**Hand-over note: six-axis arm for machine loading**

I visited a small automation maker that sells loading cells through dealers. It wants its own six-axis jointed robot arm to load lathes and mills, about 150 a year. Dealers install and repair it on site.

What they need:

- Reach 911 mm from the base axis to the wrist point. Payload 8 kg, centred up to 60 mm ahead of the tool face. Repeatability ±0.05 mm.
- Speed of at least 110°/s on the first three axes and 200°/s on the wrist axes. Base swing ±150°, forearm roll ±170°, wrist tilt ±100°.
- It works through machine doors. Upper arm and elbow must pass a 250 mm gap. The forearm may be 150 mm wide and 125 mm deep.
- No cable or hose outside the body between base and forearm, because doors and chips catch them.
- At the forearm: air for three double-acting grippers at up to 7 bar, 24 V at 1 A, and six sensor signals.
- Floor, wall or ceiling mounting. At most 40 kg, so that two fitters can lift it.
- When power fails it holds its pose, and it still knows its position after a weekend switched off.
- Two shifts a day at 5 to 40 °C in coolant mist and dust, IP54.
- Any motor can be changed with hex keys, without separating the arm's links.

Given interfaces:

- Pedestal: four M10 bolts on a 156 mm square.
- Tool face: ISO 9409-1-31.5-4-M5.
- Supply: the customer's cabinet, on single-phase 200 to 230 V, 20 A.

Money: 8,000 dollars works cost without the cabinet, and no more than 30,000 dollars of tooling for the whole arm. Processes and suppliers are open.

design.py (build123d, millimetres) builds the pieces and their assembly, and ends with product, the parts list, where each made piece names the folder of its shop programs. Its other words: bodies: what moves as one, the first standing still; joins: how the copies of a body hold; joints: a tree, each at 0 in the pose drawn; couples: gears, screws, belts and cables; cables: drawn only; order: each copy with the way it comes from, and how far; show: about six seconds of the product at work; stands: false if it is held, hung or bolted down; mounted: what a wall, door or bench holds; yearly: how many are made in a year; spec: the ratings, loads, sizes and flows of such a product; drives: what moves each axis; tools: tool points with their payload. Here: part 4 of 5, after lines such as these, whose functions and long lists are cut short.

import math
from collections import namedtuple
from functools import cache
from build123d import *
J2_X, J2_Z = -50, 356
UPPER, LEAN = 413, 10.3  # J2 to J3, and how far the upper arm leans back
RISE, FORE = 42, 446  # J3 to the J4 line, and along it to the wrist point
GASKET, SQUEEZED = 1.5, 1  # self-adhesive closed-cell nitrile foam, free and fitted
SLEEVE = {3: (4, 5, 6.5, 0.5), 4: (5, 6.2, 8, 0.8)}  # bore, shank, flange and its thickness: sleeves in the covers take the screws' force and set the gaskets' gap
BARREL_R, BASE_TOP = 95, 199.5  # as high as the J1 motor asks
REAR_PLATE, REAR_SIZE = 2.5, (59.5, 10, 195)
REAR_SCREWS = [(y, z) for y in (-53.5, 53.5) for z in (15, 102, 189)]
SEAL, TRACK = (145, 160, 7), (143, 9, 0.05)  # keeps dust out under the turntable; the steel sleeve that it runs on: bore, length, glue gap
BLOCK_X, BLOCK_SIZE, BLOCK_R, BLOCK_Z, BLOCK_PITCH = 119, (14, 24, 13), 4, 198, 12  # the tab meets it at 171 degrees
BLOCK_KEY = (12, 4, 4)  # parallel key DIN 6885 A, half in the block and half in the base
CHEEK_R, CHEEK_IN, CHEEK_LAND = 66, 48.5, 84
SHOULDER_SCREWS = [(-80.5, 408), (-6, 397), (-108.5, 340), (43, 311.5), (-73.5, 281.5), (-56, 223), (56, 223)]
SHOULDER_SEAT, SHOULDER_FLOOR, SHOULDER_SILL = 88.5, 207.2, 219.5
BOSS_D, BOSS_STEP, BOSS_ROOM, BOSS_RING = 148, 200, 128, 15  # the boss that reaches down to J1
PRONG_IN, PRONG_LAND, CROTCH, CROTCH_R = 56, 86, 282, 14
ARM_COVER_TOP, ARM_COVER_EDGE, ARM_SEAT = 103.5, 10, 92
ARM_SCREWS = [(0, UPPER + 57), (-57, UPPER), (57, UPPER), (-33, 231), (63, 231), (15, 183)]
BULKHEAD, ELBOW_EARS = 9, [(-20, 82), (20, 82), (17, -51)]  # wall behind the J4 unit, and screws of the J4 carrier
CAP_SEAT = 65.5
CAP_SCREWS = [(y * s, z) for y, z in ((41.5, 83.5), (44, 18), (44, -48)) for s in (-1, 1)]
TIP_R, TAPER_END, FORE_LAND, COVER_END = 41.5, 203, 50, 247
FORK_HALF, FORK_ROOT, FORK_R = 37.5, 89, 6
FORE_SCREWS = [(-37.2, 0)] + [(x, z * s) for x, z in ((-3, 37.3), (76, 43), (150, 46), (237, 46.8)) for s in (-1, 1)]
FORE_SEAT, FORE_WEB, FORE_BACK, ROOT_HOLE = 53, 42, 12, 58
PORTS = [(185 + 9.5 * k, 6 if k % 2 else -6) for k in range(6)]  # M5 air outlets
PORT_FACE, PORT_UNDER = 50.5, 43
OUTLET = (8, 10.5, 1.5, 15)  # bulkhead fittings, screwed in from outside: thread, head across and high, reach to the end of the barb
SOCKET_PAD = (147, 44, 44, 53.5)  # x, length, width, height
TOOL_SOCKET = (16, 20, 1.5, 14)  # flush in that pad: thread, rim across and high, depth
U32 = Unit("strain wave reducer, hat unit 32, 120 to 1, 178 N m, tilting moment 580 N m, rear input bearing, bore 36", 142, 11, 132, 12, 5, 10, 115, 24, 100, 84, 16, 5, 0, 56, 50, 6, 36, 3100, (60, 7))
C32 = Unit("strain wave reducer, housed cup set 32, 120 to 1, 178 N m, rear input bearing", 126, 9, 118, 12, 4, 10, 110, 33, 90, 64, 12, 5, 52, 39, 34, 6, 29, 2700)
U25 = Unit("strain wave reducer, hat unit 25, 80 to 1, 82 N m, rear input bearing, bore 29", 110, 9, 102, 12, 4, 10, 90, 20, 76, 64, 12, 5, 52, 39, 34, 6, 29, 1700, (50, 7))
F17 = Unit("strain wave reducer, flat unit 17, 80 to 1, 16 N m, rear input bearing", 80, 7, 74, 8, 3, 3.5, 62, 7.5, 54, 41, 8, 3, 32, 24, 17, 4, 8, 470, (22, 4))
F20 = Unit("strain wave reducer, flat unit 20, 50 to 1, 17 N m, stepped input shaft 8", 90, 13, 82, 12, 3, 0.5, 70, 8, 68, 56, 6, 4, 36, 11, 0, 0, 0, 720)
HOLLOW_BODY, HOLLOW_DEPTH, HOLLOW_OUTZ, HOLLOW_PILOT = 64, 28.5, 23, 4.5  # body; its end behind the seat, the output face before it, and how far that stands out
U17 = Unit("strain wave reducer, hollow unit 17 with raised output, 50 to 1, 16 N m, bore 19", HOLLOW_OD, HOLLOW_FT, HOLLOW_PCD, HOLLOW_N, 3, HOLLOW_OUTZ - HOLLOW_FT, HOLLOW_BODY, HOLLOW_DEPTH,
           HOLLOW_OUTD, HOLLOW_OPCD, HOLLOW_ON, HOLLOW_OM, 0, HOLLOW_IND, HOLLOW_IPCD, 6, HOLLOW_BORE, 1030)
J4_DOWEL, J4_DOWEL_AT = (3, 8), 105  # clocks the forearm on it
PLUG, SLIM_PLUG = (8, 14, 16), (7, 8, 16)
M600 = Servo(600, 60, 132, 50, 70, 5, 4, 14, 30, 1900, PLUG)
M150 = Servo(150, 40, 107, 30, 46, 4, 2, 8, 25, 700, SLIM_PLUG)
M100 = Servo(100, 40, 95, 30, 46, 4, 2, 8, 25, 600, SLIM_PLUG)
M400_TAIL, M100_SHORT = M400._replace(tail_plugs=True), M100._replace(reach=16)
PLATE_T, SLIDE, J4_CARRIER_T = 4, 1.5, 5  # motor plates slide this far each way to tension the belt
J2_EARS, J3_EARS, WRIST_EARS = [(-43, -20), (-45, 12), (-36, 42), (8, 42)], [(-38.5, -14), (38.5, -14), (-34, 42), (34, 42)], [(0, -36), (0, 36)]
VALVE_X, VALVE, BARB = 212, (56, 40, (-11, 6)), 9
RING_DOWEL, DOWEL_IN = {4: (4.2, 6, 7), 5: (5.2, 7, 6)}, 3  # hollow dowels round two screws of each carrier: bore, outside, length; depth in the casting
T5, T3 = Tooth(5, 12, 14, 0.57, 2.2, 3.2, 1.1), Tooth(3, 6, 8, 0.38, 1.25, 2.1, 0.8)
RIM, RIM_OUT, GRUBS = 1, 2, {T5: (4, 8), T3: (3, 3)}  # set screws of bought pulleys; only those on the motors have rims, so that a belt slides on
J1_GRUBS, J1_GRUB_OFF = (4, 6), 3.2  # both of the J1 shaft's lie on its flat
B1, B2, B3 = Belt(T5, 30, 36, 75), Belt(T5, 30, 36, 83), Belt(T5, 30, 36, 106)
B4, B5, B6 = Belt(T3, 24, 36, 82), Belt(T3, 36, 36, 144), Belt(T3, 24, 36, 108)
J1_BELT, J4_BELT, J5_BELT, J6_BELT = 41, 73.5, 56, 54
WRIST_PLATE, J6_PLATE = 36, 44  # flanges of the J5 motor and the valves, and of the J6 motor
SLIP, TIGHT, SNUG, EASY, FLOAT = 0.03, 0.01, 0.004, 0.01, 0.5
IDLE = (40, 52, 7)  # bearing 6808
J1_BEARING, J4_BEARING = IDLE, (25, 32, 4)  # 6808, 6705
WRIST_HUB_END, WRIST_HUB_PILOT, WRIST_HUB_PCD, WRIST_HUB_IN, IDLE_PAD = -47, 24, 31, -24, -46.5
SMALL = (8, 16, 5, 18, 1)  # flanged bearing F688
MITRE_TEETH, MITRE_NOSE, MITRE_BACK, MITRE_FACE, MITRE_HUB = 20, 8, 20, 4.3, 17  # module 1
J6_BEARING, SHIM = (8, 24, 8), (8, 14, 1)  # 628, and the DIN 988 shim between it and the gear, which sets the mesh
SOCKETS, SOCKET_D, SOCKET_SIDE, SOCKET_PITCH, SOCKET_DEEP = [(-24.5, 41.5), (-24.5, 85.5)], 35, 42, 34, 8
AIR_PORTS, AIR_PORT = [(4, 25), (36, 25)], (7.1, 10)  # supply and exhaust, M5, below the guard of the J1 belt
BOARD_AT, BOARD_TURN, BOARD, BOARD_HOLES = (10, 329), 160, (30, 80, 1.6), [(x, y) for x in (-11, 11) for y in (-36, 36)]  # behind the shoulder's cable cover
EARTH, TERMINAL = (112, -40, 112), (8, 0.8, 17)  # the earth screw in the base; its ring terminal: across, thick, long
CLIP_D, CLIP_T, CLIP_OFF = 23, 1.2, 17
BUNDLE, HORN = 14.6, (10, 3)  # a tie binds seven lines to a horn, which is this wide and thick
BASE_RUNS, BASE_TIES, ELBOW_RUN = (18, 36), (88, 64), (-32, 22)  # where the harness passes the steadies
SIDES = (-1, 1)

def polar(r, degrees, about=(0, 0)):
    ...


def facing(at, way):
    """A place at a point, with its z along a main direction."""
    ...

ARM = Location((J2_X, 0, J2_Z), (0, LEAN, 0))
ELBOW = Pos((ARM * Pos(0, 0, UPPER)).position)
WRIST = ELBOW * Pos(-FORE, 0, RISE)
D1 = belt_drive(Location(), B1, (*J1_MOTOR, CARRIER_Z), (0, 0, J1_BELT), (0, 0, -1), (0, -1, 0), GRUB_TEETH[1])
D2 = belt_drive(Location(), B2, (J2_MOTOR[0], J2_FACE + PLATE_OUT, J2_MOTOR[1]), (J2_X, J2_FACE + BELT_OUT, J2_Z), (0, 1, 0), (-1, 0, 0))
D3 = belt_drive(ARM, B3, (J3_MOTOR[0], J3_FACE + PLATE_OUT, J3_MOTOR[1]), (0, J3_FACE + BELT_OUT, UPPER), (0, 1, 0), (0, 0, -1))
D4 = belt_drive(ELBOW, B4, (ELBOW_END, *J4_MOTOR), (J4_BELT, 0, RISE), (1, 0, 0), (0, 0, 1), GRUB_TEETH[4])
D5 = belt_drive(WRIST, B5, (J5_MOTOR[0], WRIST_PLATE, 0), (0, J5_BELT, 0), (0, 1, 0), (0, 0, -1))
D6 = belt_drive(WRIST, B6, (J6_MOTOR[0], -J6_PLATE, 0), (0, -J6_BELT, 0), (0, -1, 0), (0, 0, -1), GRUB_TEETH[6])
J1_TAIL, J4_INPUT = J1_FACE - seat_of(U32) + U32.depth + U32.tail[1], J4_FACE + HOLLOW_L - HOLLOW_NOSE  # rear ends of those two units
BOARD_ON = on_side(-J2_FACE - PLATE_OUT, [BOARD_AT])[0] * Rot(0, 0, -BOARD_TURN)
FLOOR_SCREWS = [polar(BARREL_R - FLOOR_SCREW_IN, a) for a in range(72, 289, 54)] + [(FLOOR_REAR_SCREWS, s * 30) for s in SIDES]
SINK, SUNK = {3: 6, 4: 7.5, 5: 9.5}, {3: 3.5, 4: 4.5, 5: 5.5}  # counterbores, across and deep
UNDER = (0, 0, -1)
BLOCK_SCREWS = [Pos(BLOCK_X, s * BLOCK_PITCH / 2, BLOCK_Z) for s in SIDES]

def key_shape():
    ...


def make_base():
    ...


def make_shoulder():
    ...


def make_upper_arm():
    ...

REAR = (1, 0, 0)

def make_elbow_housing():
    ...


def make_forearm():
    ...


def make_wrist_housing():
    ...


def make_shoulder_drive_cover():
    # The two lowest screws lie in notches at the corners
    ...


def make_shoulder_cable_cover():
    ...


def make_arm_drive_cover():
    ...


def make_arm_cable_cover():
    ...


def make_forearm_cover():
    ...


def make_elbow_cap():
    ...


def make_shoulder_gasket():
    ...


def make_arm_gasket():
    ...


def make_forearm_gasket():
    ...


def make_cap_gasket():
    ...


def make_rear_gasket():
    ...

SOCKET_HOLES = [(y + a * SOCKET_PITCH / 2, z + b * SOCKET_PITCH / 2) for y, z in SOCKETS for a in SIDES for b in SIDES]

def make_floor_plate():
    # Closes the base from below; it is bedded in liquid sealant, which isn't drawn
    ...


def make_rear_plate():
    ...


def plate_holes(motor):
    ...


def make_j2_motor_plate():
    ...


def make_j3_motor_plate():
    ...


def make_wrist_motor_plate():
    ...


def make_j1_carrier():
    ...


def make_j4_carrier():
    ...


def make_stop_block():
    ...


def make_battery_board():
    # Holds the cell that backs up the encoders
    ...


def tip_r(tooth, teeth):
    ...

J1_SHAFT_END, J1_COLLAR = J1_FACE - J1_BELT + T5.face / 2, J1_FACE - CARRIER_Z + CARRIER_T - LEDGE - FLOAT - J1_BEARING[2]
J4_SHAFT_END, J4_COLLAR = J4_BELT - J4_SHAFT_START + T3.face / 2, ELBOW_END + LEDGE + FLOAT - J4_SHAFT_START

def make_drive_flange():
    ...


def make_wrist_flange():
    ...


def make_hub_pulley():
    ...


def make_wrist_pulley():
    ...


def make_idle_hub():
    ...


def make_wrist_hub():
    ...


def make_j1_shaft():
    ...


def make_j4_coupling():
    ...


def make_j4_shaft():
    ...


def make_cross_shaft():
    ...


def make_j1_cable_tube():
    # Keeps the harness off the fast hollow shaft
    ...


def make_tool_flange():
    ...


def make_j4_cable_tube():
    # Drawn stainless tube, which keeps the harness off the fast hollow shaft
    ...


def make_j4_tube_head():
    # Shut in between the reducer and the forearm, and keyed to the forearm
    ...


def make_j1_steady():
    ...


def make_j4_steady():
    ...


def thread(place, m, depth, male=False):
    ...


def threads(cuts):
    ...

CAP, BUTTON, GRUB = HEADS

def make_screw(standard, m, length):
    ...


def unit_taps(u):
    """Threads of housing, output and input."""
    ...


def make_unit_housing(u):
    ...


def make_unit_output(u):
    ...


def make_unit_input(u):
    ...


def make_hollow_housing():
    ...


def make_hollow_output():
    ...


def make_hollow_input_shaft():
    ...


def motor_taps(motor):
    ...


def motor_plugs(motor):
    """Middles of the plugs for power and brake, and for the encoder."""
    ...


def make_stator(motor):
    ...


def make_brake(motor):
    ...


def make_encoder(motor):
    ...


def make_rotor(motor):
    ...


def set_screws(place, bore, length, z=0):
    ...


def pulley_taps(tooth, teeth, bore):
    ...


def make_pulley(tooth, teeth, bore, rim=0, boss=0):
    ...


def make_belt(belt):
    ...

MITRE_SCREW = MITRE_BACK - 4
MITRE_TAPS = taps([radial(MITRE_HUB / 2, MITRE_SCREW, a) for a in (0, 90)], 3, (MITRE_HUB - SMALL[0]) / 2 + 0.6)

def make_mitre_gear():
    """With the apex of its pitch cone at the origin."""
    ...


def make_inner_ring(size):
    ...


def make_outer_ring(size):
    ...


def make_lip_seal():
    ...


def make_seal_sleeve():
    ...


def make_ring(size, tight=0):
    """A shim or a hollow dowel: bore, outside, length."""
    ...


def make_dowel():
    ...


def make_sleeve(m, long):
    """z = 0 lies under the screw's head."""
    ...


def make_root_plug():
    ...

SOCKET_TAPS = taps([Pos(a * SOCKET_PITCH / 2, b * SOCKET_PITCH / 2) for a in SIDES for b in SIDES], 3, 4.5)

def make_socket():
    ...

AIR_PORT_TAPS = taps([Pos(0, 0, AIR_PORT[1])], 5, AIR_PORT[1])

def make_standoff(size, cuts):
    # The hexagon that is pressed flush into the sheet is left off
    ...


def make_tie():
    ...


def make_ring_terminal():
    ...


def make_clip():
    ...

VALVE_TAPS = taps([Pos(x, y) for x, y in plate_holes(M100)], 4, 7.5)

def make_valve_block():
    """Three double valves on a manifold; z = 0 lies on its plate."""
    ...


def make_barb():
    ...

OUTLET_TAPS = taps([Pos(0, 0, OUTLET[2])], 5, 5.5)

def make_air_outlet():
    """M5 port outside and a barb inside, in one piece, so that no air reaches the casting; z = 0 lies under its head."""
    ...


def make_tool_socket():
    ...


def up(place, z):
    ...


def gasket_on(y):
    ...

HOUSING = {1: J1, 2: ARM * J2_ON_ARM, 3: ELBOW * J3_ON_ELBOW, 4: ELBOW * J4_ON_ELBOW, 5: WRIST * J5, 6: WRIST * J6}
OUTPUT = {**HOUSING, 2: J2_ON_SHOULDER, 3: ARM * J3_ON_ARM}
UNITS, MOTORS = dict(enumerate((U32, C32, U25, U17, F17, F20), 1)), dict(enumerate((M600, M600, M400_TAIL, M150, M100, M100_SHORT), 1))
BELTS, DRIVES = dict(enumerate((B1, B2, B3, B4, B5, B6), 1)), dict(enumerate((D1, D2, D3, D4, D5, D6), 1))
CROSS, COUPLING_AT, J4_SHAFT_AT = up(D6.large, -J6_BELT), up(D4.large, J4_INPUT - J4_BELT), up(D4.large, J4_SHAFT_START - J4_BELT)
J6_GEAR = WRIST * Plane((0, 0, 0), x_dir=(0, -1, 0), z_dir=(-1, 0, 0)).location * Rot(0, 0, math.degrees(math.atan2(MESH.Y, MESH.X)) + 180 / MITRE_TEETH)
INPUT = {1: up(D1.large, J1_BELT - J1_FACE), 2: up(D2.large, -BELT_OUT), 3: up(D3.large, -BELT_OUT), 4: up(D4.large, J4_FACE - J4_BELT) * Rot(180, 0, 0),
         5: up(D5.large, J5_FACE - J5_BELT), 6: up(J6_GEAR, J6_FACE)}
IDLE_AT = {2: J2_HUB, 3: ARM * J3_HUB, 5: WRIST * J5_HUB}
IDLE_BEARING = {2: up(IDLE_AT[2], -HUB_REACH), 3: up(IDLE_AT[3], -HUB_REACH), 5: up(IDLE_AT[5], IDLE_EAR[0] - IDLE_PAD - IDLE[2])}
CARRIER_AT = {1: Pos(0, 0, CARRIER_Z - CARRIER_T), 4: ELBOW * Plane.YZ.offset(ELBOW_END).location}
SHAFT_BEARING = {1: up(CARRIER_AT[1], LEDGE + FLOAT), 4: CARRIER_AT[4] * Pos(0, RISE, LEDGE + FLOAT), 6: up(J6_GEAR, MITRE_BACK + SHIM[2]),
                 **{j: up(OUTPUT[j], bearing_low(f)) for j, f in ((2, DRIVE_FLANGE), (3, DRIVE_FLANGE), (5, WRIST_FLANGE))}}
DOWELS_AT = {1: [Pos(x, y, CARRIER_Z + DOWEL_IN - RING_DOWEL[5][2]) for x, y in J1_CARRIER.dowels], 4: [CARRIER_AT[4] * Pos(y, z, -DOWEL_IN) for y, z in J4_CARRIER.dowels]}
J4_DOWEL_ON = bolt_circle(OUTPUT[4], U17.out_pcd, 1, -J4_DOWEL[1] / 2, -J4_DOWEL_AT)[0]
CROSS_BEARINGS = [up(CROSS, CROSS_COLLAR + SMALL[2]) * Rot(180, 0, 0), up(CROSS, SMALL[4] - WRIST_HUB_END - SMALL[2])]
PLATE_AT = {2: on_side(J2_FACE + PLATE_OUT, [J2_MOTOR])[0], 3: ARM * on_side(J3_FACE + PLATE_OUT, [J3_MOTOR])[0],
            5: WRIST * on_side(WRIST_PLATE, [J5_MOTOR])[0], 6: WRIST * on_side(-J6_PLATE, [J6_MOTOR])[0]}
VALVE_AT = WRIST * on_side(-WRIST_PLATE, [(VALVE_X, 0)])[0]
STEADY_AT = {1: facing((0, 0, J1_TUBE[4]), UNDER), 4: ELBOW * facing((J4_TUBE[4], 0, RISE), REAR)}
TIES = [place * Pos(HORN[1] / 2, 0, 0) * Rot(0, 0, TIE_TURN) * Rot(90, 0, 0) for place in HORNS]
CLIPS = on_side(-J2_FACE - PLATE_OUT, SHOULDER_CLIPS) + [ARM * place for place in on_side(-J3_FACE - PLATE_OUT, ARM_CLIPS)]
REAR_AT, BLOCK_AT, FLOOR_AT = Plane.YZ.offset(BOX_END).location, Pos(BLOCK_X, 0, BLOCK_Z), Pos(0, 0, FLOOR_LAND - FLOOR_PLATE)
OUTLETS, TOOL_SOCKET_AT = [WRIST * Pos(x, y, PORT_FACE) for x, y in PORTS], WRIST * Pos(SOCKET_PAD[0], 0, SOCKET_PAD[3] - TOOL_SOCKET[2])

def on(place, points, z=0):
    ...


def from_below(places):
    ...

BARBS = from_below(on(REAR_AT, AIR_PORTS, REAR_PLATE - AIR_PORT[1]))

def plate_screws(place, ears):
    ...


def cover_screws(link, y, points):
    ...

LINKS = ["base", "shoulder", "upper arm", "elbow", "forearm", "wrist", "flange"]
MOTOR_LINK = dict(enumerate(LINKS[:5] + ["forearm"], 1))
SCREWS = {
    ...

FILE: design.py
    "J2 plate": ("shoulder", BUTTON, 4, 10, plate_screws(PLATE_AT[2], J2_EARS)),
    "J3 plate": ("upper arm", BUTTON, 4, 10, plate_screws(PLATE_AT[3], J3_EARS)),
    "J4 plate": ("elbow", BUTTON, 4, 16, on(CARRIER_AT[4], ELBOW_EARS, J4_CARRIER_T)),
    "J5 plate": ("forearm", BUTTON, 4, 10, plate_screws(PLATE_AT[5], WRIST_EARS)),
    "J6 plate": ("forearm", BUTTON, 4, 10, plate_screws(PLATE_AT[6], WRIST_EARS)),
    **{f"J{j} motor pulley": (f"J{j} rotor", GRUB, *GRUBS[b.tooth], set_screws(DRIVES[j].small, MOTORS[j].shaft, GRUBS[b.tooth][1])) for j, b in BELTS.items()},
    "J1 shaft pulley": ("J1 input", GRUB, *J1_GRUBS, set_screws(D1.large, J1_BEARING[0], J1_GRUBS[1])),
    "J4 shaft pulley": ("J4 input", GRUB, *GRUBS[T3], set_screws(D4.large, J4_BEARING[0], GRUBS[T3][1])),
    "J6 shaft pulley": ("cross shaft", GRUB, *GRUBS[T3], set_screws(D6.large, SMALL[0], GRUBS[T3][1])),
    "cross gear": ("cross shaft", GRUB, *GRUBS[T3], set_screws(CROSS, SMALL[0], GRUBS[T3][1], MITRE_SCREW)),
    "J6 gear": ("J6 input", GRUB, *GRUBS[T3], set_screws(J6_GEAR, SMALL[0], GRUBS[T3][1], MITRE_SCREW)),
    "valves": ("forearm", BUTTON, 4, 10, on(VALVE_AT, plate_holes(M100), PLATE_T)),
    "valve plate": ("forearm", BUTTON, 4, 10, plate_screws(VALVE_AT, WRIST_EARS)),
    "shoulder clip": ("shoulder", BUTTON, 4, 8, [up(CLIPS[0], 2 * CLIP_T)]),
    "arm clips": ("upper arm", BUTTON, 4, 8, [up(place, 2 * CLIP_T) for place in CLIPS[1:]]),
    "floor plate": ("base", BUTTON, 4, 8, from_below(on(FLOOR_AT, FLOOR_SCREWS))),
    "rear plate": ("base", BUTTON, 4, 10, on(REAR_AT, REAR_SCREWS, REAR_PLATE)),
    "sockets": ("base", BUTTON, 3, 6, on(REAR_AT, SOCKET_HOLES, REAR_PLATE)),
    "earth": ("base", BUTTON, 4, 8, [up(facing(EARTH, REAR), TERMINAL[1])]),
    "board": ("shoulder", BUTTON, 3, 6, on(BOARD_ON, BOARD_HOLES, BOARD[2])),
    "stop block": ("base", CAP, 5, 14, [up(place, BLOCK_SIZE[2] - SUNK[5]) for place in BLOCK_SCREWS]),
    "cap": ("elbow", CAP, 4, 12, on(ELBOW * Plane.YZ.location, CAP_SCREWS, CAP_SEAT)),
    **{f"shoulder cover {s}": ("shoulder", CAP, 4, 12, cover_screws(Location(), s * SHOULDER_SEAT, SHOULDER_SCREWS)) for s in SIDES},
    **{f"arm cover {s}": ("upper arm", CAP, 4, 16, cover_screws(ARM, s * ARM_SEAT, ARM_SCREWS)) for s in SIDES},
    **{f"forearm cover {s}": ("forearm", CAP, 3, 8, cover_screws(WRIST, s * FORE_SEAT, FORE_SCREWS)) for s in SIDES}}


def screw_places(*size):
    return [place for row in SCREWS.values() if row[1:4] == size for place in row[4]]


def screw_name(standard, m, length):
    return f"{ {CAP: 'Cap', BUTTON: 'Button', GRUB: 'Set'}[standard]} screw M{m}x{length}"


def screw_copies(what):
    size, before = SCREWS[what][1:4], list(SCREWS)[:list(SCREWS).index(what)]
    first = sum(len(SCREWS[other][4]) for other in before if SCREWS[other][1:4] == size)
    return [f"{screw_name(*size)}-{first + k + 1}" for k in range(len(SCREWS[what][4]))]


MOTOR_PULLEYS = {j: (belt.tooth, belt.small, MOTORS[j].shaft, RIM) for j, belt in BELTS.items()}
# The boss of each shaft pulley stops on the inner ring of its bearing
SHAFT_PULLEYS = {1: (T5, B1.large, J1_BEARING[0], 0, J1_SHAFT_END - T5.face - J1_COLLAR - J1_BEARING[2]), 4: (T3, B4.large, J4_BEARING[0], 0, J4_SHAFT_END - T3.face - J4_COLLAR - J4_BEARING[2]),
                 6: (T3, B6.large, SMALL[0], 0, J6_BELT - T3.face / 2 + WRIST_HUB_END - SMALL[4])}
# The sleeves under the screws of each cover: thread, length, and the covers that have them
SLEEVES = {"Short sleeve": (4, SHOULDER_SEAT - CHEEK_LAND, {"shoulder cover -1": "Shoulder cable cover-1", "shoulder cover 1": "Shoulder drive cover-1", "cap": "Elbow cap-1"}),
           "Long sleeve": (4, ARM_SEAT - PRONG_LAND, {"arm cover -1": "Arm cable cover-1", "arm cover 1": "Arm drive cover-1"}),
           "Small sleeve": (3, FORE_SEAT - FORE_LAND, {"forearm cover -1": "Forearm cover-1", "forearm cover 1": "Forearm cover-2"})}
COVERS = {what: cover for *_, covers in SLEEVES.values() for what, cover in covers.items()}


def sleeves(name):
    m, long, covers = SLEEVES[name]
    return [place * make_sleeve(m, long) for what in covers for place in SCREWS[what][4]]


def sleeve_copies(what):
    name, covers = next((name, list(covers)) for name, (*_, covers) in SLEEVES.items() if what in covers)
    first = sum(len(SCREWS[other][4]) for other in covers[:covers.index(what)])
    return [f"{name}-{first + k + 1}" for k in range(len(SCREWS[what][4]))]


# ---------------------------------------------------------------- harness
def at(link, *point):
    return (link * Pos(*point)).position


CLIP_AT = [at(place, -CLIP_OFF, 0, CLIP_D / 2 + CLIP_T) for place in CLIPS]
ALONG_ARM = at(ARM, 0, 0, 1) - at(ARM, 0, 0, 0)
ELBOW_LINE = ELBOW_RUN[0], RISE + ELBOW_RUN[1]
# Corners of its middle line: up J1, through a clip, in along J2, up the neck, through two clips, in along J3, round the cap and forward along J4.
# It lies on each of those axes and is held on both sides of it, so that a joint only twists it; it is tied with each joint at mid-travel.
# A line is no jacketed cable, but loose fine-stranded ETFE cores (600 V) in a greased braid, so that each core takes its own way in a twist.
# Cores measure 1.55 at 0.75 mm2, 1.1 at 0.34 and 0.8 at 0.14: 4 x 0.75 + 2 x 0.34 lie in 5 mm, 6 x 0.34 in 4, three screened pairs of 0.14 in 3.5, 15 x 0.14 in 4.
TRUNK = [("base", Vector(0, 0, 18.5)), ("shoulder", Vector(0, 0, 206)), ("shoulder", Vector(-36, -26, 220)), ("shoulder", CLIP_AT[0] + Vector(0, 0, -58)),
         ("shoulder", CLIP_AT[0] + Vector(0, 0, 14)), ("shoulder", Vector(J2_X, -92, J2_Z)),
         ("upper arm", at(ARM, 0, -19, 0)), ("upper arm", at(ARM, -14, -21, 148)), ("upper arm", at(ARM, -17, -68, 214)), ("upper arm", CLIP_AT[1] - ALONG_ARM * 20),
         ("upper arm", CLIP_AT[2] + ALONG_ARM * 14), ("upper arm", at(ARM, 0, -91, UPPER)),
         ("elbow", at(ELBOW, 0, -28, 0)), ("elbow", at(ELBOW, 40, *ELBOW_LINE)), ("elbow", at(ELBOW, 99.5, *ELBOW_LINE)), ("elbow", at(ELBOW, 99.5, 0, RISE)),
         ("forearm", at(WRIST, 272, 0, 0))]


def beside(corners, offset):
    """The corners of a cable that keeps its place in a bundle."""
    points = [corners[0] + offset]
    for p, q, r in zip(corners, corners[1:], corners[2:]):
        a = (q - p).normalized()
        mitre = (a + (r - q).normalized()).normalized()
        points.append(q + offset - a * (offset.dot(mitre) / a.dot(mitre)))
        offset -= mitre * 2 * offset.dot(mitre)
    return points + [corners[-1] + offset]


def cable(d, colour, corners):
    """Straight runs, joined by bends of 3.3 diameters."""
    def stop(body, point, way):
        return [body, [round(v, 2) for v in point], [round(v, 3) for v in way.normalized()]]

    through = [stop(*corners[0], corners[1][1] - corners[0][1])]
    for (_, p), (body, q), (_, r) in zip(corners, corners[1:], corners[2:]):
        a, b = (q - p).normalized(), (r - q).normalized()
        radius, half = 3.3 * d, math.radians(a.get_angle(b)) / 2
        through += [stop(body, q - a * radius * math.tan(half), a), stop(body, q + (b - a).normalized() * radius * (1 / math.cos(half) - 1), a + b),
                    stop(body, q + b * radius * math.tan(half), b)]
    return {"d": d, "finish": colour, "through": through + [stop(*corners[-1], corners[-1][1] - corners[-2][1])]}


def pin(k):
    """A line's place in a bundle of seven that leaves a socket."""
    return Vector(0, *polar(4.8 if k else 0, 60 * k))


SOCKET_BACKS = [at(REAR_AT, y, z, -SOCKET_DEEP) for y, z in SOCKETS]
# From each socket down to its tie, outside the guard of the J1 belt, and on under it; the ties are drawn tight through the floor once the rear plate is on
DROPS = [[back, back - Vector(out, 0, 0), *[at(STEADY_AT[1], *polar(corner, a), BUNDLE / 2) for corner in (r + run, 50)]]
         for back, out, run, a, r in zip(SOCKET_BACKS, (11, 48), (15, 23), BASE_RUNS, BASE_TIES)]
POWER, SIGNAL = 0, 1
INNER, OUTER = 4.7, 8.4  # the two rings of lanes in the trunk


def harness(d, colour, socket, k, lane, leaves, link, tail, barb=None):
    """From a socket or an air port, along the trunk to the corner at which it leaves, and on to its plug."""
    offset = Vector(*polar(*lane))
    trunk = beside([p for _, p in TRUNK], offset)
    trunk[0] += Vector(0, 0, 0.4 * offset.X)
    head = beside(DROPS[socket], pin(k))
    if barb:
        bend = at(barb, 0, 0, BARB + 8)
        head[:2] = at(barb, 0, 0, BARB), bend, bend + Vector(-8, -10, head[2].Z - bend.Z)  # it dips under the guard
    return cable(d, colour, [("base", p) for p in head] + [(body, p) for (body, _), p in zip(TRUNK[:leaves + 1], trunk)] + [(link, p) for p in tail])


def to_plug(j, which, way, run, slip=(0, 0, 0)):
    """The last corner before a motor's plug, and the plug's face."""
    way, middle = Vector(way), Vector(motor_plugs(MOTORS[j])[which]) + Vector(slip)
    face = middle + way * abs(way.dot(Vector(MOTORS[j].plug))) / 2
    return [at(DRIVES[j].motor, *(face + way * run)), at(DRIVES[j].motor, *face)]


def in_base(d, colour, socket, degrees, corners):
    start = SOCKET_BACKS[socket] + Vector(0, *polar(10.5, degrees))
    return cable(d, colour, [("base", p) for p in (start, start - Vector(20, 0, 0), *corners)])


def to_valves(y):
    return [at(WRIST, VALVE_X + VALVE[0] / 2 + run, y, -3) for run in (14, 0)]


ORANGE, BLACK, BLUE, GREY = "orange plastic", "black plastic", "blue plastic", "grey plastic"
UNDER_MOTORS = -(M100.side + SLIM_PLUG[0]) / 2
BOARD_PLUG = [at(BOARD_ON, 0, 34, BOARD[2] + high) for high in (6, 23)]
VALVE_BACK, VALVE_PORTS = VALVE[1] - WRIST_PLATE, -6


def outlet_tube(x, y):
    """A loop, so that it can be pushed on its barb outside the arm, and into the valves' back through the drive side."""
    turn, under, end = 33, PORT_FACE - OUTLET[3] - 14, PORT_FACE - OUTLET[3]
    return cable(4, BLUE, [("forearm", at(WRIST, x, *point)) for point in ((VALVE_BACK, VALVE_PORTS), (turn, VALVE_PORTS), (turn, under), (y, under), (y, end))])


TOOL_LEAD = [at(WRIST, *point) for point in ((VALVE_X - 20, -22, VALVE[2][1]), (VALVE_X - 20, -22, 25), (SOCKET_PAD[0], 0, 25))] + [at(TOOL_SOCKET_AT, 0, 0, -TOOL_SOCKET[3])]
CABLES = [
    in_base(3, "green-yellow plastic", POWER, 170, [at(facing(EARTH, REAR), 0, -TERMINAL[2] - run, 2) for run in (28, 0)]),
    in_base(5, ORANGE, POWER, 75, to_plug(1, POWER, (0, 0, 1), 54)),
    in_base(3.5, BLACK, SIGNAL, 90, [Vector(114, -29, 144), *to_plug(1, SIGNAL, (0, 0, 1), 12)]),
    cable(3, GREY, [("shoulder", p) for p in (*BOARD_PLUG, *to_plug(2, SIGNAL, (0, 0, -1), 14))]),
    harness(5, ORANGE, POWER, 1, (OUTER, 60), 1, "shoulder", to_plug(2, POWER, (0, -1, 0), 18)),
    harness(3.5, BLACK, SIGNAL, 3, (OUTER, 240), 2, "shoulder", to_plug(2, SIGNAL, (0, -1, 0), 22)),
    harness(5, ORANGE, POWER, 3, (OUTER, 300), 6, "upper arm", [at(ARM, 10, -20, 110), *to_plug(3, POWER, (1, 0, 0), 20)]),
    harness(3.5, BLACK, SIGNAL, 1, (OUTER, 0), 6, "upper arm", [at(ARM, 4, -20, 120), *to_plug(3, SIGNAL, (1, 0, 0), 14)]),
    harness(4, ORANGE, POWER, 6, (OUTER, 120), 11, "elbow", [at(ELBOW, -4, -34, 10), *to_plug(4, POWER, (1, 0, 0), 16)]),
    harness(3.5, BLACK, SIGNAL, 4, (OUTER, 180), 11, "elbow", [at(ELBOW, -8, -30, -4), *to_plug(4, SIGNAL, (0, 0, 1), 12)]),
    harness(4, ORANGE, POWER, 0, (INNER, 330), 16, "forearm", to_plug(5, POWER, (0, -1, 0), 78)),
    harness(3.5, BLACK, SIGNAL, 5, (INNER, 150), 16, "forearm", to_plug(5, SIGNAL, (0, -1, 0), 69, (0, 0, 4))),
    harness(4, ORANGE, POWER, 2, (INNER, 30), 16, "forearm", to_plug(6, POWER, (0, 1, 0), 123, (0, 0, 5))),
    harness(3.5, BLACK, SIGNAL, 0, (INNER, 210), 16, "forearm", [at(WRIST, 247, 17, UNDER_MOTORS), *to_plug(6, SIGNAL, (0, 0, 1), 17)]),
    harness(4, GREY, SIGNAL, 2, (INNER, 270), 16, "forearm", to_valves(-4)),
    harness(4, BLUE, POWER, 4, (0, 0), 16, "forearm", to_valves(-12), BARBS[0]),
    harness(4, "white plastic", POWER, 5, (INNER, 90), 16, "forearm", to_valves(-20), BARBS[1]),
    cable(3.5, GREY, [("forearm", p) for p in TOOL_LEAD]),
    *[outlet_tube(x, y) for x, y in PORTS]]


# ---------------------------------------------------------------- pieces, bodies, joints and order
YELLOW, DARK = "#ffb900 paint", "#2c2c2e paint"
# The castings are heat treated to T6 before they are machined; their routes leave that step out
CAST, BAR, HARD_BAR, SHEET = "aluminium A356", "aluminium 6061-T6", "aluminium 7075-T6", "aluminium 5052-H32"
MADE = [(CAST, DARK, ["Base"]), (CAST, YELLOW, ["Shoulder", "Upper arm", "Elbow housing", "Forearm", "Wrist housing"]),
        ("PA12", YELLOW, ["Shoulder drive cover", "Shoulder cable cover", "Arm drive cover", "Arm cable cover", "Forearm cover", "Elbow cap"]),
        ("PA12", "white plastic", ["J4 tube head", "J1 steady", "J4 steady"]), ("stainless steel 304", "stainless steel", ["J4 cable tube"]),
        ("foam", "black rubber", ["Shoulder gasket", "Arm gasket", "Forearm gasket", "Cap gasket", "Rear gasket"]),
        (SHEET, "#9a9db0 paint", ["Rear plate"]), (SHEET, "aluminium", ["Floor plate", "J2 motor plate", "J3 motor plate", "Wrist motor plate"]),
        (BAR, "aluminium", ["J1 carrier", "J4 carrier", "J1 cable tube"]),
        (HARD_BAR, "aluminium", ["Drive flange", "Wrist flange", "Hub pulley", "Wrist pulley", "Idle hub", "Wrist hub", "J4 coupling", "J4 shaft"]),
        ("steel C45", "blackened steel", ["Stop block", "Cross shaft", "J1 shaft"]), ("steel C45", "nickel", ["Tool flange"]), ("FR4", "green plastic", ["Battery board"])]


def bought(name, material, finish, grams, cuts=(), **more):
    return {"bought": name, "material": material, "finish": finish, "grams": round(grams, 1), **({"threads": threads(cuts)} if cuts else {}), **more}


def pulley_entry(tooth, teeth, bore, rim=0, boss=0):
    grams = 0.0027 * math.pi * (tip_r(tooth, teeth) ** 2 - bore ** 2 / 4) * (tooth.face + 2 * rim)
    kind = "flanged, no hub" if rim else "no flanges, short boss"
    return bought(f"timing pulley HTD {tooth.pitch}M, {teeth} teeth, {tooth.width} mm belt, bore {bore}, {kind}", "aluminium 6061", "aluminium", grams, pulley_taps(tooth, teeth, bore))


def drive_pieces(j):
    u, m, b = UNITS[j], MOTORS[j], BELTS[j]
    motor = f"AC servo motor {m.watts} W, 200 V, 3000 r/min, {m.side} mm flange, with 24 V brake and absolute encoder" + ", plugs at the tail" * m.tail_plugs + ", short shaft" * (m is M100_SHORT) + ", brake of at least 1.91 N m" * (m is M600)
    belt = f"timing belt round-tooth {b.tooth.pitch} mm, {b.tooth.width} wide, endless, {b.teeth * b.tooth.pitch} long, {b.teeth} teeth"
    return {**{f"J{j} {part}": bought(u.name, "steel", "bright steel", share * u.grams, cuts)
               for part, share, cuts in zip(("reducer housing", "reducer output", "wave generator"), (0.68, 0.2, 0.12) if u is U17 else (0.4, 0.45, 0.15), unit_taps(u))},
            f"J{j} motor stator": bought(motor, "aluminium", "black paint", 0.5 * m.grams, motor_taps(m)), f"J{j} motor rotor": bought(motor, "steel", "bright steel", 0.2 * m.grams),
            f"J{j} motor brake": bought(motor, "steel", "grey paint", 0.23 * m.grams), f"J{j} motor encoder": bought(motor, "PBT", "red plastic", 0.07 * m.grams),
            f"J{j} motor pulley": pulley_entry(*MOTOR_PULLEYS[j]), **({f"J{j} shaft pulley": pulley_entry(*SHAFT_PULLEYS[j])} if j in SHAFT_PULLEYS else {}),
            f"J{j} belt": bought(belt, "rubber", "black rubber", 0.0007 * b.teeth * b.tooth.pitch ** 2 * b.tooth.width, flexible=True)}


BEARINGS = {"Idle bearing": ("6808-2RS", IDLE, 33), "Cross bearing": ("F688-2RS flanged", SMALL, 4), "J1 bearing": ("6808-2RS", J1_BEARING, 33),
            "Pulley bearing": ("6808-2RS", IDLE, 33), "J5 bearing": ("6705-2RS", J4_BEARING, 7),
            "J4 bearing": ("6705-2RS", J4_BEARING, 7), "J6 bearing": ("628-2RS", J6_BEARING, 18)}
PIECES = {
    **{name: {"folder": name.lower().replace(" ", "_"), "material": material, "finish": finish} for material, finish, names in MADE for name in names},
    **{name: entry for j in UNITS for name, entry in drive_pieces(j).items()},
    **{f"{name} {ring} ring": bought("ball bearing {}, {} x {} x {}".format(kind, *size[:3]), "bearing steel", "ground steel", share * grams)
       for name, (kind, size, grams) in BEARINGS.items() for ring, share in (("inner", 0.4), ("outer", 0.6))},
    **{screw_name(*row[1:4]): {"bought": "{} M{}x{}".format(*row[1:4]), "finish": "blackened steel"} for row in SCREWS.values()},

    "Mitre gear": bought(f"mitre gear module 1, {MITRE_TEETH} teeth, bore 8, case-hardened", "steel", "blackened steel", 17, MITRE_TAPS),
    "Gear shim": bought("shim ring DIN 988 {} x {} x {}".format(*SHIM), "steel", "bright steel", 0.8),
    "Lip seal": bought("rotary shaft seal {} x {} x {}, type AS with dust lip, nbr, packed with grease".format(*SEAL), "rubber", "black rubber", 55),
    "Seal sleeve": bought(f"shaft wear sleeve {TRACK[0]} x {SEAL[0]} x {TRACK[1]}, hardened and ground stainless steel", "stainless steel", "ground steel", 30),
    "Block key": bought("parallel key DIN 6885 A {1} x {2} x {0}".format(*BLOCK_KEY), "steel", "bright steel", 1.4),
    "J4 dowel": {"bought": "ISO2338 {}x{}".format(*J4_DOWEL)},
    **{f"J{j} carrier dowel": bought("hollow dowel pin {1} m6 x {2}, bore {0}, hardened and ground".format(*RING_DOWEL[m]), "steel", "ground steel", 0.8) for j, m in ((1, 5), (4, 4))},
    **{name: bought(f"flanged compression limiter for M{m}, bore {SLEEVE[m][0]}, knurled, {long:g} long", "brass", "blackened steel", 0.035 * m * long) for name, (m, long, _) in SLEEVES.items()},
    "Blanking plug": bought(f"blind grommet for a {ROOT_HOLE} mm hole", "rubber", "yellow rubber", 11),
    "Valve block": bought("valve manifold with three 5/2 double solenoid valves, 24 V 15 mA, 4 mm ports, ported exhaust, 7 bar", "aluminium", "aluminium", 140, VALVE_TAPS),
    "Air fitting": {**bought("miniature barb fitting M5 with captive sealing washer, tube 4 x 2.5", "brass", "brass", 1.7), "threads": [thread(Location(), 5, 4, male=True)]},
    "Air outlet": {**bought("bulkhead fitting M8, M5 port to barb, tube 4 x 2.5, 10 bar", "brass", "brass", 3.5), "threads": [thread(Location(), OUTLET[0], 7.5, male=True), *threads(OUTLET_TAPS)]},
    "Tool socket": {**bought("sealed flush panel socket, thread M16 x 1.5, 8 pins, 30 V 1.5 A", "brass", "nickel", 12), "threads": [thread(Location(), TOOL_SOCKET[0], TOOL_SOCKET[3] / 2, male=True)]},
    "Cable clip": bought(f"nylon P-clip {CLIP_D} mm, 10 wide, M4", "PA6", "black plastic", 1.5),
    "Power inlet": bought(f"sealed panel inlet {SOCKET_D} mm, square flange, 41 pins, 500 V, 14 of 13 A and 27 of 7.5 A, earth pin on the shell", "aluminium", "nickel", 65, SOCKET_TAPS),
    "Signal socket": bought(f"sealed panel socket {SOCKET_D} mm, square flange, 55 pins, 50 V 5 A", "aluminium", "nickel", 60, SOCKET_TAPS),
    "Earth terminal": bought("ring terminal M4, 1.5 mm2", "copper", "tin", 0.7),
    "Cable tie": bought("cable tie 3.6 x 140, nylon, 180 N", "PA6", "white plastic", 0.7, flexible=True),
    "Air port": {"bought": f"STANDOFF M5x{AIR_PORT[1]}"}}


def one(*names):
    return [f"{name}-1" for name in names]


def several(name, *numbers):
    return [f"{name}-{k}" for k in numbers]


def motor_case(j):
    return one(*[f"J{j} motor {part}" for part in ("stator", "brake", "encoder")])


BODIES = {
    "base": [],
    "shoulder": one("Shoulder", "J1 reducer housing", "J1 cable tube", "J2 reducer output", "Drive flange", "Idle hub", "Idle bearing inner ring", "J2 motor plate", "J2 belt",
                    "Shoulder drive cover", "Shoulder cable cover", "Cable clip", "Seal sleeve", "Battery board", "Pulley bearing outer ring") + several("Shoulder gasket", 1, 2) + motor_case(2),
    "upper arm": one("Upper arm", "J2 reducer housing", "Idle bearing outer ring", "J3 reducer output", "J3 motor plate", "J3 belt", "Arm drive cover", "Arm cable cover")
    + ["Drive flange-2", "Idle hub-2", "Idle bearing inner ring-2", "Pulley bearing outer ring-2"] + several("Arm gasket", 1, 2) + several("Cable clip", 2, 3) + motor_case(3),
    "elbow": one("Elbow housing", "J3 reducer housing", "J4 reducer housing", "J4 carrier", "J4 bearing outer ring", "J4 belt", "J4 steady", "Cap gasket", "Elbow cap")
    + ["Idle bearing outer ring-2", "Cable tie-3"] + several("J4 carrier dowel", 1, 2) + motor_case(4),
    "forearm": one("Forearm", "J4 reducer output", "J4 cable tube", "J5 reducer output", "Wrist flange", "J5 belt", "J6 belt", "Valve block", "Blanking plug")
    + one("J4 tube head", "J4 dowel", "J5 bearing outer ring", "Tool socket")
    + ["Idle bearing outer ring-3", "Cable tie-4"] + several("Wrist motor plate", 1, 2, 3) + several("Air outlet", *range(1, len(PORTS) + 1))
    + several("Forearm gasket", 1, 2) + several("Forearm cover", 1, 2) + motor_case(5) + motor_case(6),
    "wrist": one("Wrist housing", "J5 reducer housing", "J6 reducer housing", "Wrist hub", "J6 bearing outer ring") + ["Idle bearing inner ring-3"] + several("Cross bearing outer ring", 1, 2),
    "flange": one("J6 reducer output", "Tool flange"),
    "J1 input": one("J1 wave generator", "J1 shaft", "J1 bearing inner ring", "J1 shaft pulley"),
    "J2 input": one("J2 wave generator", "Hub pulley", "Pulley bearing inner ring"),
    "J3 input": ["J3 wave generator-1", "Hub pulley-2", "Pulley bearing inner ring-2"],
    "J4 input": one("J4 wave generator", "J4 coupling", "J4 shaft", "J4 bearing inner ring", "J4 shaft pulley"),
    "J5 input": one("J5 wave generator", "Wrist pulley", "J5 bearing inner ring"),
    "J6 input": one("J6 wave generator", "J6 bearing inner ring", "Gear shim") + ["Mitre gear-2"],
    "cross shaft": one("Cross shaft", "Mitre gear", "J6 shaft pulley") + several("Cross bearing inner ring", 1, 2),
    **{f"J{j} rotor": one(f"J{j} motor rotor", f"J{j} motor pulley") for j in MOTORS}}
for holds, (body, *_) in SCREWS.items():
    BODIES[body] += screw_copies(holds) + (sleeve_copies(holds) if holds in COVERS else [])

JOINS = [[a, b, "press"] for a, b in (
    *zip(several("Idle bearing outer ring", 1, 2, 3), one("Upper arm", "Elbow housing", "Forearm")),
    *[(f"Cross bearing inner ring-{k}", "Cross shaft-1") for k in (1, 2)], *[(f"Pulley bearing inner ring-{k}", f"Hub pulley-{k}") for k in (1, 2)],
    *zip(one(*[f"J{j} bearing inner ring" for j in (1, 4, 5, 6)]), one("J1 shaft", "J4 shaft", "Wrist pulley", "J6 wave generator")),
    *[(f"J{j} carrier dowel-{k}", casting) for j, casting in ((1, "Base-1"), (4, "Elbow housing-1")) for k in (1, 2)], ("J4 dowel-1", "J4 reducer output-1"), ("Block key-1", "Base-1"),
    *[(sleeve, cover) for what, cover in COVERS.items() for sleeve in sleeve_copies(what)],
    ("Lip seal-1", "Base-1"), *[(port, "Rear plate-1") for port in several("Air port", 1, 2)])]
JOINS += [["Blanking plug-1", "Forearm-1", "snap"], ["Seal sleeve-1", "Shoulder-1", "glue"], ["J4 cable tube-1", "J4 tube head-1", "glue"],
          *[[f"Cable tie-{k}", horned, "tie"] for k, horned in enumerate(one("J1 steady", "J1 steady", "J4 steady", "J4 tube head"), 1)]]


def outward(place):
    return [round(v, 4) + 0 for v in at(place, 0, 0, 1) - place.position]


def hinge(name, link, moves, place, **more):
    return {"name": name, "type": "hinge", "on": link, "moves": moves, "at": list(place.position), "axis": outward(place), **more}


RANGES = {1: (-170, 170), 2: (-135 - LEAN, 80 - LEAN), 3: (90 + LEAN - 155, 90 + LEAN + 100), 4: (-190, 190), 5: (-120, 120), 6: (-360, 360)}
# Turns of the wave generator for one of the joint; J4 and J6 take their output from the circular spline
# J1 is geared like J2, because its motor and brake hold the stretched arm when the base is on a wall
RATIOS = {1: -120, 2: -120, 3: -80, 4: 51, 5: -80, 6: 51}
LARGE = {1: "J1 shaft pulley-1", 2: "Hub pulley-1", 3: "Hub pulley-2", 4: "J4 shaft pulley-1", 5: "Wrist pulley-1", 6: "J6 shaft pulley-1"}
JOINTS = [*[hinge(f"J{j}", LINKS[j - 1], LINKS[j], OUTPUT[j], range=[round(v, 1) for v in RANGES[j]]) for j in UNITS],
          *[hinge(f"J{j} input", LINKS[j - 1], f"J{j} input", INPUT[j]) for j in UNITS], hinge("cross shaft", "wrist", "cross shaft", CROSS),
          *[hinge(f"J{j} rotor", MOTOR_LINK[j], f"J{j} rotor", DRIVES[j].motor) for j in UNITS]]
# The cross shaft lies on the J5 axis, so tilting the wrist also turns J6 by 1/51 of the tilt. The controller takes that out; no couple here does
COUPLES = [*[{"follows": f"J{j} input", "drive": f"J{j}", "ratio": RATIOS[j], "between": one(f"J{j} wave generator", f"J{j} reducer " + ("output" if RATIOS[j] > 0 else "housing")), "unit": True}
             for j in UNITS],
           {"follows": "cross shaft", "drive": "J6 input", "ratio": -1, "between": several("Mitre gear", 1, 2)},
           *[{"follows": f"J{j} rotor", "drive": "cross shaft" if j == 6 else f"J{j} input", "between": [f"J{j} motor pulley-1", LARGE[j]], "belt": f"J{j} belt-1"} for j in UNITS]]
# Rated and peak torque: no more than the reducer bears, nor than the motor gives through belt and gearing (peak: three times rated). The drivers limit the current to these.
# J1 to J3 work at 70 %, which gives 192, 192 and 85 N m; the inputs of J4, J5 and J6 lose 0.27, 0.12 and 0.25 N m to drag, which leaves 23, 16 and 11 N m.
# The peak of J2 and the arm's weight tilt J1 with 450 N m, of the 580 that its bearing allows
TORQUES = {1: (178, 230), 2: (178, 433), 3: (82, 178), 4: (16, 34), 5: (16, 35), 6: (11, 24)}
MOTOR_RPM = 3000


def put(copies, way=None, travel=250, **more):
    return {"put": [copies] if isinstance(copies, str) else copies, **({"from": list(way), "travel": travel} if way else {}), **more}


def group(name, *steps):
    return {"group": name, "steps": list(steps)}


def screw(what):
    """One step for each direction in which the screws go in."""
    ways = {}
    for copy, place in zip(screw_copies(what), SCREWS[what][4]):
        ways.setdefault(tuple(outward(place)), []).append(copy)
    return [put(copies, way) for way, copies in ways.items()]


def unit(j):
    return one(f"J{j} reducer housing", f"J{j} reducer output", f"J{j} wave generator")


def rings(name, k=1):
    return [f"{name} inner ring-{k}", f"{name} outer ring-{k}"]


def motor_set(j, plate):
    way = outward(DRIVES[j].motor)
    return group(f"J{j} motor", put(plate), put(motor_case(j) + one(f"J{j} motor rotor"), [-v for v in way]), *screw(f"J{j} motor"),
                 put(f"J{j} motor pulley-1", way), *screw(f"J{j} motor pulley"))


def drive_steps(j, *before_pulley):
    way = outward(DRIVES[j].motor)
    if j in SHAFT_PULLEYS:
        pulley = [put(LARGE[j], way), *screw(f"J{j} shaft pulley")]
    else:
        bearing = rings("J5 bearing") if j == 5 else rings("Pulley bearing", j - 1)
        pulley = [group(f"J{j} pulley", put(LARGE[j]), put(bearing, [-v for v in way])), put(f"@J{j} pulley", way), *screw(f"J{j} input")]
    steady = [put(f"J{j} steady-1", way), *screw(f"J{j} steady")] if j in STEADY_AT else []
    return [put(f"@J{j} motor", way), *screw(f"J{j} plate"), *before_pulley, *pulley, put(f"J{j} belt-1", in_place="wound"), *steady]


def fork_steps(j):
    """Bolt the driven side first; the idle hub then finds its own place in the bearing."""
    return [put(f"Drive flange-{j - 1}", RIGHT), *screw(f"J{j} output"), *screw(f"J{j} flange"), put(f"Idle hub-{j - 1}", LEFT), *screw(f"J{j} hub"),
            motor_set(j, f"J{j} motor plate-1"), *drive_steps(j)]


def cover_steps(what, gasket, way):
    return [put(gasket, way), group(what, put(COVERS[what]), put(sleeve_copies(what), way)), put("@" + what, way), *screw(what)]


ABOVE, FRONT, RIGHT, LEFT = (0, 0, 1), (-1, 0, 0), (0, 1, 0), (0, -1, 0)
ORDER = [
    put("Base-1"), put("Lip seal-1", ABOVE), put(several("J1 carrier dowel", 1, 2), UNDER),
    group("J1 unit", put(unit(1)), put("J1 cable tube-1", ABOVE), *screw("J1 tube")),
    group("shoulder", put("Shoulder-1"), put("Seal sleeve-1", UNDER), put("@J1 unit", UNDER), *screw("J1 unit")),
    put("@shoulder", ABOVE), *screw("J1 output"), put("J1 shaft-1", UNDER), *screw("J1 input"),
    put(rings("J1 bearing"), UNDER), motor_set(1, "J1 carrier-1"), *drive_steps(1), put("Block key-1", ABOVE), put("Stop block-1", ABOVE), *screw("stop block"),
    group("upper arm", put("Upper arm-1"), put(rings("Idle bearing"), LEFT), put(unit(2), RIGHT), *screw("J2 unit")),
    put("@upper arm", ABOVE), *fork_steps(2),
    group("J4 unit", put(unit(4)), put("J4 dowel-1", FRONT), put("J4 coupling-1", REAR), *screw("J4 input"), put("J4 shaft-1", REAR), *screw("J4 shaft")),
    motor_set(4, "J4 carrier-1"),
    group("elbow", put("Elbow housing-1"), put(rings("Idle bearing", 2), LEFT), put(unit(3), RIGHT), *screw("J3 unit"), put("@J4 unit", FRONT), *screw("J4 unit"),
          put(several("J4 carrier dowel", 1, 2), REAR), *drive_steps(4, put(rings("J4 bearing"), REAR))),
    put("@elbow", ABOVE), *fork_steps(3),
    group("J4 tube", put("J4 cable tube-1"), put("J4 tube head-1", FRONT)), put("@J4 tube", FRONT), put("Forearm-1", FRONT), *screw("J4 output"), put("Blanking plug-1", FRONT),
    put(several("Air outlet", *range(1, len(PORTS) + 1)) + ["Tool socket-1"], ABOVE),
    group("J6 unit", put(unit(6)), put(rings("J6 bearing"), REAR), put("Gear shim-1", REAR), put("Mitre gear-2", REAR), *screw("J6 gear")),
    group("wrist", put("Wrist housing-1"), put(unit(5), RIGHT), *screw("J5 unit"), put("@J6 unit", FRONT), *screw("J6 unit"), put("Tool flange-1", FRONT), *screw("J6 output")),
    put("@wrist", FRONT), put("Wrist flange-1", RIGHT), *screw("J5 output"), *screw("J5 flange"), put(rings("Idle bearing", 3), LEFT),
    group("wrist hub", put("Cross shaft-1"), put(rings("Cross bearing"), LEFT), put("Wrist hub-1", LEFT), put(rings("Cross bearing", 2), LEFT),
          put("Mitre gear-1", RIGHT), *screw("cross gear")),
    put("@wrist hub", LEFT), *screw("J5 hub"),
    motor_set(6, "Wrist motor plate-2"), *drive_steps(6), motor_set(5, "Wrist motor plate-1"), *drive_steps(5),
    group("valves", put("Wrist motor plate-3"), put("Valve block-1", RIGHT), *screw("valves")), put("@valves", LEFT), *screw("valve plate"),
    # The harness is drawn in here, plugs first and one line at a time, the motor leads before the others: a slim plug, 10.6 over its corners, passes the J4 tube beside three of them.
    # To change the J4 belt, the lines are unplugged in the forearm and drawn back through that tube
    put(several("Cable clip", 1, 2, 3), LEFT), *screw("shoulder clip"), *screw("arm clips"), *[put(tie, in_place="tied") for tie in several("Cable tie", 1, 2, 3, 4)],
    put("Battery board-1", LEFT), *screw("board"),
    group("rear plate", put("Rear plate-1"), put(several("Air port", 1, 2), REAR), put(several("Air fitting", 1, 2), FRONT), put(one("Power inlet", "Signal socket"), FRONT), *screw("sockets")),
    put("Earth terminal-1", REAR), *screw("earth"), put("Rear gasket-1", REAR), put("@rear plate", REAR), *screw("rear plate"), put("Floor plate-1", UNDER), *screw("floor plate"),
    *cover_steps("cap", "Cap gasket-1", REAR),
    *[step for link in ("Forearm", "Arm", "Shoulder") for k, s in enumerate(SIDES, 1) for step in cover_steps(f"{link.lower()} cover {s}", f"{link} gasket-{k}", (0, s, 0))]]


if __name__ == "__main__":
    assembly = Compound(children=[
        Location() * make_base(),  # Base-1
        Location() * make_shoulder(),  # Shoulder-1
        ARM * make_upper_arm(),  # Upper arm-1
        ELBOW * make_elbow_housing(),  # Elbow housing-1
        WRIST * make_forearm(),  # Forearm-1
        WRIST * make_wrist_housing(),  # Wrist housing-1
        OUTPUT[6] * make_tool_flange(),  # Tool flange-1
        Location() * make_shoulder_drive_cover(),  # Shoulder drive cover-1
        Location() * make_shoulder_cable_cover(),  # Shoulder cable cover-1
        ARM * make_arm_drive_cover(),  # Arm drive cover-1
        ARM * make_arm_cable_cover(),  # Arm cable cover-1
        *[WRIST * Rot(turn, 0, 0) * make_forearm_cover() for turn in (180, 0)],  # Forearm cover
        ELBOW * make_elbow_cap(),  # Elbow cap-1
        *[gasket_on(s * CHEEK_LAND) * make_shoulder_gasket() for s in SIDES],  # Shoulder gasket
        *[ARM * gasket_on(s * PRONG_LAND) * make_arm_gasket() for s in SIDES],  # Arm gasket
        *[WRIST * gasket_on(s * FORE_LAND) * make_forearm_gasket() for s in SIDES],  # Forearm gasket
        up(CARRIER_AT[4], (SQUEEZED - GASKET) / 2) * make_cap_gasket(),  # Cap gasket-1
        up(REAR_AT, -(SQUEEZED + GASKET) / 2) * make_rear_gasket(),  # Rear gasket-1
        REAR_AT * make_rear_plate(),  # Rear plate-1
        FLOOR_AT * make_floor_plate(),  # Floor plate-1
        BLOCK_AT * make_stop_block(),  # Stop block-1
        BOARD_ON * make_battery_board(),  # Battery board-1
        CARRIER_AT[1] * make_j1_carrier(),  # J1 carrier-1
        CARRIER_AT[4] * make_j4_carrier(),  # J4 carrier-1
        PLATE_AT[2] * make_j2_motor_plate(),  # J2 motor plate-1
        PLATE_AT[3] * make_j3_motor_plate(),  # J3 motor plate-1
        *[place * make_wrist_motor_plate() for place in (PLATE_AT[5], PLATE_AT[6], VALVE_AT)],  # Wrist motor plate
        *[OUTPUT[j] * make_drive_flange() for j in (2, 3)],  # Drive flange
        *[INPUT[j] * make_hub_pulley() for j in (2, 3)],  # Hub pulley
        *[IDLE_AT[j] * make_idle_hub() for j in (2, 3)],  # Idle hub
        OUTPUT[5] * make_wrist_flange(),  # Wrist flange-1
        INPUT[5] * make_wrist_pulley(),  # Wrist pulley-1
        IDLE_AT[5] * make_wrist_hub(),  # Wrist hub-1
        INPUT[1] * make_j1_shaft(),  # J1 shaft-1
        COUPLING_AT * make_j4_coupling(),  # J4 coupling-1
        J4_SHAFT_AT * make_j4_shaft(),  # J4 shaft-1
        CROSS * make_cross_shaft(),  # Cross shaft-1
        Pos(0, 0, J1_TAIL) * make_j1_cable_tube(),  # J1 cable tube-1
        OUTPUT[4] * make_j4_cable_tube(),  # J4 cable tube-1
        OUTPUT[4] * make_j4_tube_head(),  # J4 tube head-1
        STEADY_AT[1] * make_j1_steady(),  # J1 steady-1
        STEADY_AT[4] * make_j4_steady(),  # J4 steady-1
        HOUSING[1] * make_unit_housing(U32),  # J1 reducer housing-1
        OUTPUT[1] * make_unit_output(U32),  # J1 reducer output-1
        INPUT[1] * make_unit_input(U32),  # J1 wave generator-1
        D1.motor * make_stator(M600),  # J1 motor stator-1
        D1.motor * make_brake(M600),  # J1 motor brake-1
        D1.motor * make_encoder(M600),  # J1 motor encoder-1
        D1.rotor * make_rotor(M600),  # J1 motor rotor-1
        D1.small * make_pulley(*MOTOR_PULLEYS[1]),  # J1 motor pulley-1
        D1.large * make_pulley(*SHAFT_PULLEYS[1]),  # J1 shaft pulley-1
        D1.belt * make_belt(B1),  # J1 belt-1
        HOUSING[2] * make_unit_housing(C32),  # J2 reducer housing-1
        OUTPUT[2] * make_unit_output(C32),  # J2 reducer output-1
        INPUT[2] * make_unit_input(C32),  # J2 wave generator-1
        D2.motor * make_stator(M600),  # J2 motor stator-1
        D2.motor * make_brake(M600),  # J2 motor brake-1
        D2.motor * make_encoder(M600),  # J2 motor encoder-1
        D2.rotor * make_rotor(M600),  # J2 motor rotor-1
        D2.small * make_pulley(*MOTOR_PULLEYS[2]),  # J2 motor pulley-1
        D2.belt * make_belt(B2),  # J2 belt-1
        HOUSING[3] * make_unit_housing(U25),  # J3 reducer housing-1
        OUTPUT[3] * make_unit_output(U25),  # J3 reducer output-1
        INPUT[3] * make_unit_input(U25),  # J3 wave generator-1
        D3.motor * make_stator(M400_TAIL),  # J3 motor stator-1
        D3.motor * make_brake(M400_TAIL),  # J3 motor brake-1
        D3.motor * make_encoder(M400_TAIL),  # J3 motor encoder-1
        D3.rotor * make_rotor(M400_TAIL),  # J3 motor rotor-1
        D3.small * make_pulley(*MOTOR_PULLEYS[3]),  # J3 motor pulley-1
        D3.belt * make_belt(B3),  # J3 belt-1
        up(HOUSING[4], -HOLLOW_OUTZ) * make_hollow_housing(),  # J4 reducer housing-1
        up(OUTPUT[4], -HOLLOW_OUTZ) * make_hollow_output(),  # J4 reducer output-1
        up(INPUT[4], -HOLLOW_OUTZ) * make_hollow_input_shaft(),  # J4 wave generator-1
        D4.motor * make_stator(M150),  # J4 motor stator-1
        D4.motor * make_brake(M150),  # J4 motor brake-1
        D4.motor * make_encoder(M150),  # J4 motor encoder-1
        D4.rotor * make_rotor(M150),  # J4 motor rotor-1
        D4.small * make_pulley(*MOTOR_PULLEYS[4]),  # J4 motor pulley-1
        D4.large * make_pulley(*SHAFT_PULLEYS[4]),  # J4 shaft pulley-1
        D4.belt * make_belt(B4),  # J4 belt-1
        HOUSING[5] * make_unit_housing(F17),  # J5 reducer housing-1
        OUTPUT[5] * make_unit_output(F17),  # J5 reducer output-1
        INPUT[5] * make_unit_input(F17),  # J5 wave generator-1
        D5.motor * make_stator(M100),  # J5 motor stator-1
        D5.motor * make_brake(M100),  # J5 motor brake-1
        D5.motor * make_encoder(M100),  # J5 motor encoder-1
        D5.rotor * make_rotor(M100),  # J5 motor rotor-1
        D5.small * make_pulley(*MOTOR_PULLEYS[5]),  # J5 motor pulley-1
        D5.belt * make_belt(B5),  # J5 belt-1
        HOUSING[6] * make_unit_housing(F20),  # J6 reducer housing-1
        OUTPUT[6] * make_unit_output(F20),  # J6 reducer output-1
        INPUT[6] * make_unit_input(F20),  # J6 wave generator-1
        D6.motor * make_stator(M100_SHORT),  # J6 motor stator-1
        D6.motor * make_brake(M100_SHORT),  # J6 motor brake-1
        D6.motor * make_encoder(M100_SHORT),  # J6 motor encoder-1
        D6.rotor * make_rotor(M100_SHORT),  # J6 motor rotor-1
        D6.small * make_pulley(*MOTOR_PULLEYS[6]),  # J6 motor pulley-1
        D6.large * make_pulley(*SHAFT_PULLEYS[6]),  # J6 shaft pulley-1
        D6.belt * make_belt(B6),  # J6 belt-1
        *[place * make_mitre_gear() for place in (CROSS, J6_GEAR)],  # Mitre gear
        *[place * make_inner_ring(IDLE) for place in IDLE_BEARING.values()],  # Idle bearing inner ring
        *[place * make_inner_ring(SMALL) for place in CROSS_BEARINGS],  # Cross bearing inner ring
        SHAFT_BEARING[1] * make_inner_ring(J1_BEARING),  # J1 bearing inner ring-1
        SHAFT_BEARING[4] * make_inner_ring(J4_BEARING),  # J4 bearing inner ring-1
        *[SHAFT_BEARING[j] * make_inner_ring(IDLE) for j in (2, 3)],  # Pulley bearing inner ring
        SHAFT_BEARING[5] * make_inner_ring(J4_BEARING),  # J5 bearing inner ring-1
        SHAFT_BEARING[6] * make_inner_ring(J6_BEARING),  # J6 bearing inner ring-1
        *[place * make_outer_ring(IDLE) for place in IDLE_BEARING.values()],  # Idle bearing outer ring
        *[place * make_outer_ring(SMALL) for place in CROSS_BEARINGS],  # Cross bearing outer ring
        SHAFT_BEARING[1] * make_outer_ring(J1_BEARING),  # J1 bearing outer ring-1
        SHAFT_BEARING[4] * make_outer_ring(J4_BEARING),  # J4 bearing outer ring-1
        *[SHAFT_BEARING[j] * make_outer_ring(IDLE) for j in (2, 3)],  # Pulley bearing outer ring
        SHAFT_BEARING[5] * make_outer_ring(J4_BEARING),  # J5 bearing outer ring-1
        SHAFT_BEARING[6] * make_outer_ring(J6_BEARING),  # J6 bearing outer ring-1
        facing((0, 0, BASE_TOP), UNDER) * make_lip_seal(),  # Lip seal-1
        Pos(0, 0, BOSS_STEP - TRACK[1]) * make_seal_sleeve(),  # Seal sleeve-1
        up(J6_GEAR, MITRE_BACK) * make_ring(SHIM),  # Gear shim-1
        *[place * make_ring(RING_DOWEL[5], TIGHT) for place in DOWELS_AT[1]],  # J1 carrier dowel
        *[place * make_ring(RING_DOWEL[4], TIGHT) for place in DOWELS_AT[4]],  # J4 carrier dowel
        J4_DOWEL_ON * make_dowel(),  # J4 dowel-1
        BLOCK_AT * key_shape(),  # Block key-1
        *sleeves("Short sleeve"),  # Short sleeve
        *sleeves("Long sleeve"),  # Long sleeve
        *sleeves("Small sleeve"),  # Small sleeve
        *[place * make_air_outlet() for place in OUTLETS],  # Air outlet

        TOOL_SOCKET_AT * make_tool_socket(),  # Tool socket-1
        WRIST * facing((FORK_ROOT, 0, 0), (-1, 0, 0)) * make_root_plug(),  # Blanking plug-1
        facing(EARTH, REAR) * make_ring_terminal(),  # Earth terminal-1
        VALVE_AT * make_valve_block(),  # Valve block-1
        *[place * make_barb() for place in BARBS],  # Air fitting
        *[place * make_clip() for place in CLIPS],  # Cable clip
        REAR_AT * Pos(*SOCKETS[POWER]) * make_socket(),  # Power inlet-1
        REAR_AT * Pos(*SOCKETS[SIGNAL]) * make_socket(),  # Signal socket-1
        *[place * make_standoff(AIR_PORT, AIR_PORT_TAPS) for place in from_below(on(REAR_AT, AIR_PORTS, REAR_PLATE))],  # Air port
        *[place * make_tie() for place in TIES],  # Cable tie
        *[place * make_screw(CAP, 3, 8) for place in screw_places(CAP, 3, 8)],  # Cap screw M3x8
        *[place * make_screw(CAP, 3, 10) for place in screw_places(CAP, 3, 10)],  # Cap screw M3x10
        *[place * make_screw(CAP, 3, 12) for place in screw_places(CAP, 3, 12)],  # Cap screw M3x12
        *[place * make_screw(CAP, 3, 16) for place in screw_places(CAP, 3, 16)],  # Cap screw M3x16
        *[place * make_screw(CAP, 3, 25) for place in screw_places(CAP, 3, 25)],  # Cap screw M3x25
        *[place * make_screw(CAP, 3, 30) for place in screw_places(CAP, 3, 30)],  # Cap screw M3x30
        *[place * make_screw(CAP, 4, 10) for place in screw_places(CAP, 4, 10)],  # Cap screw M4x10
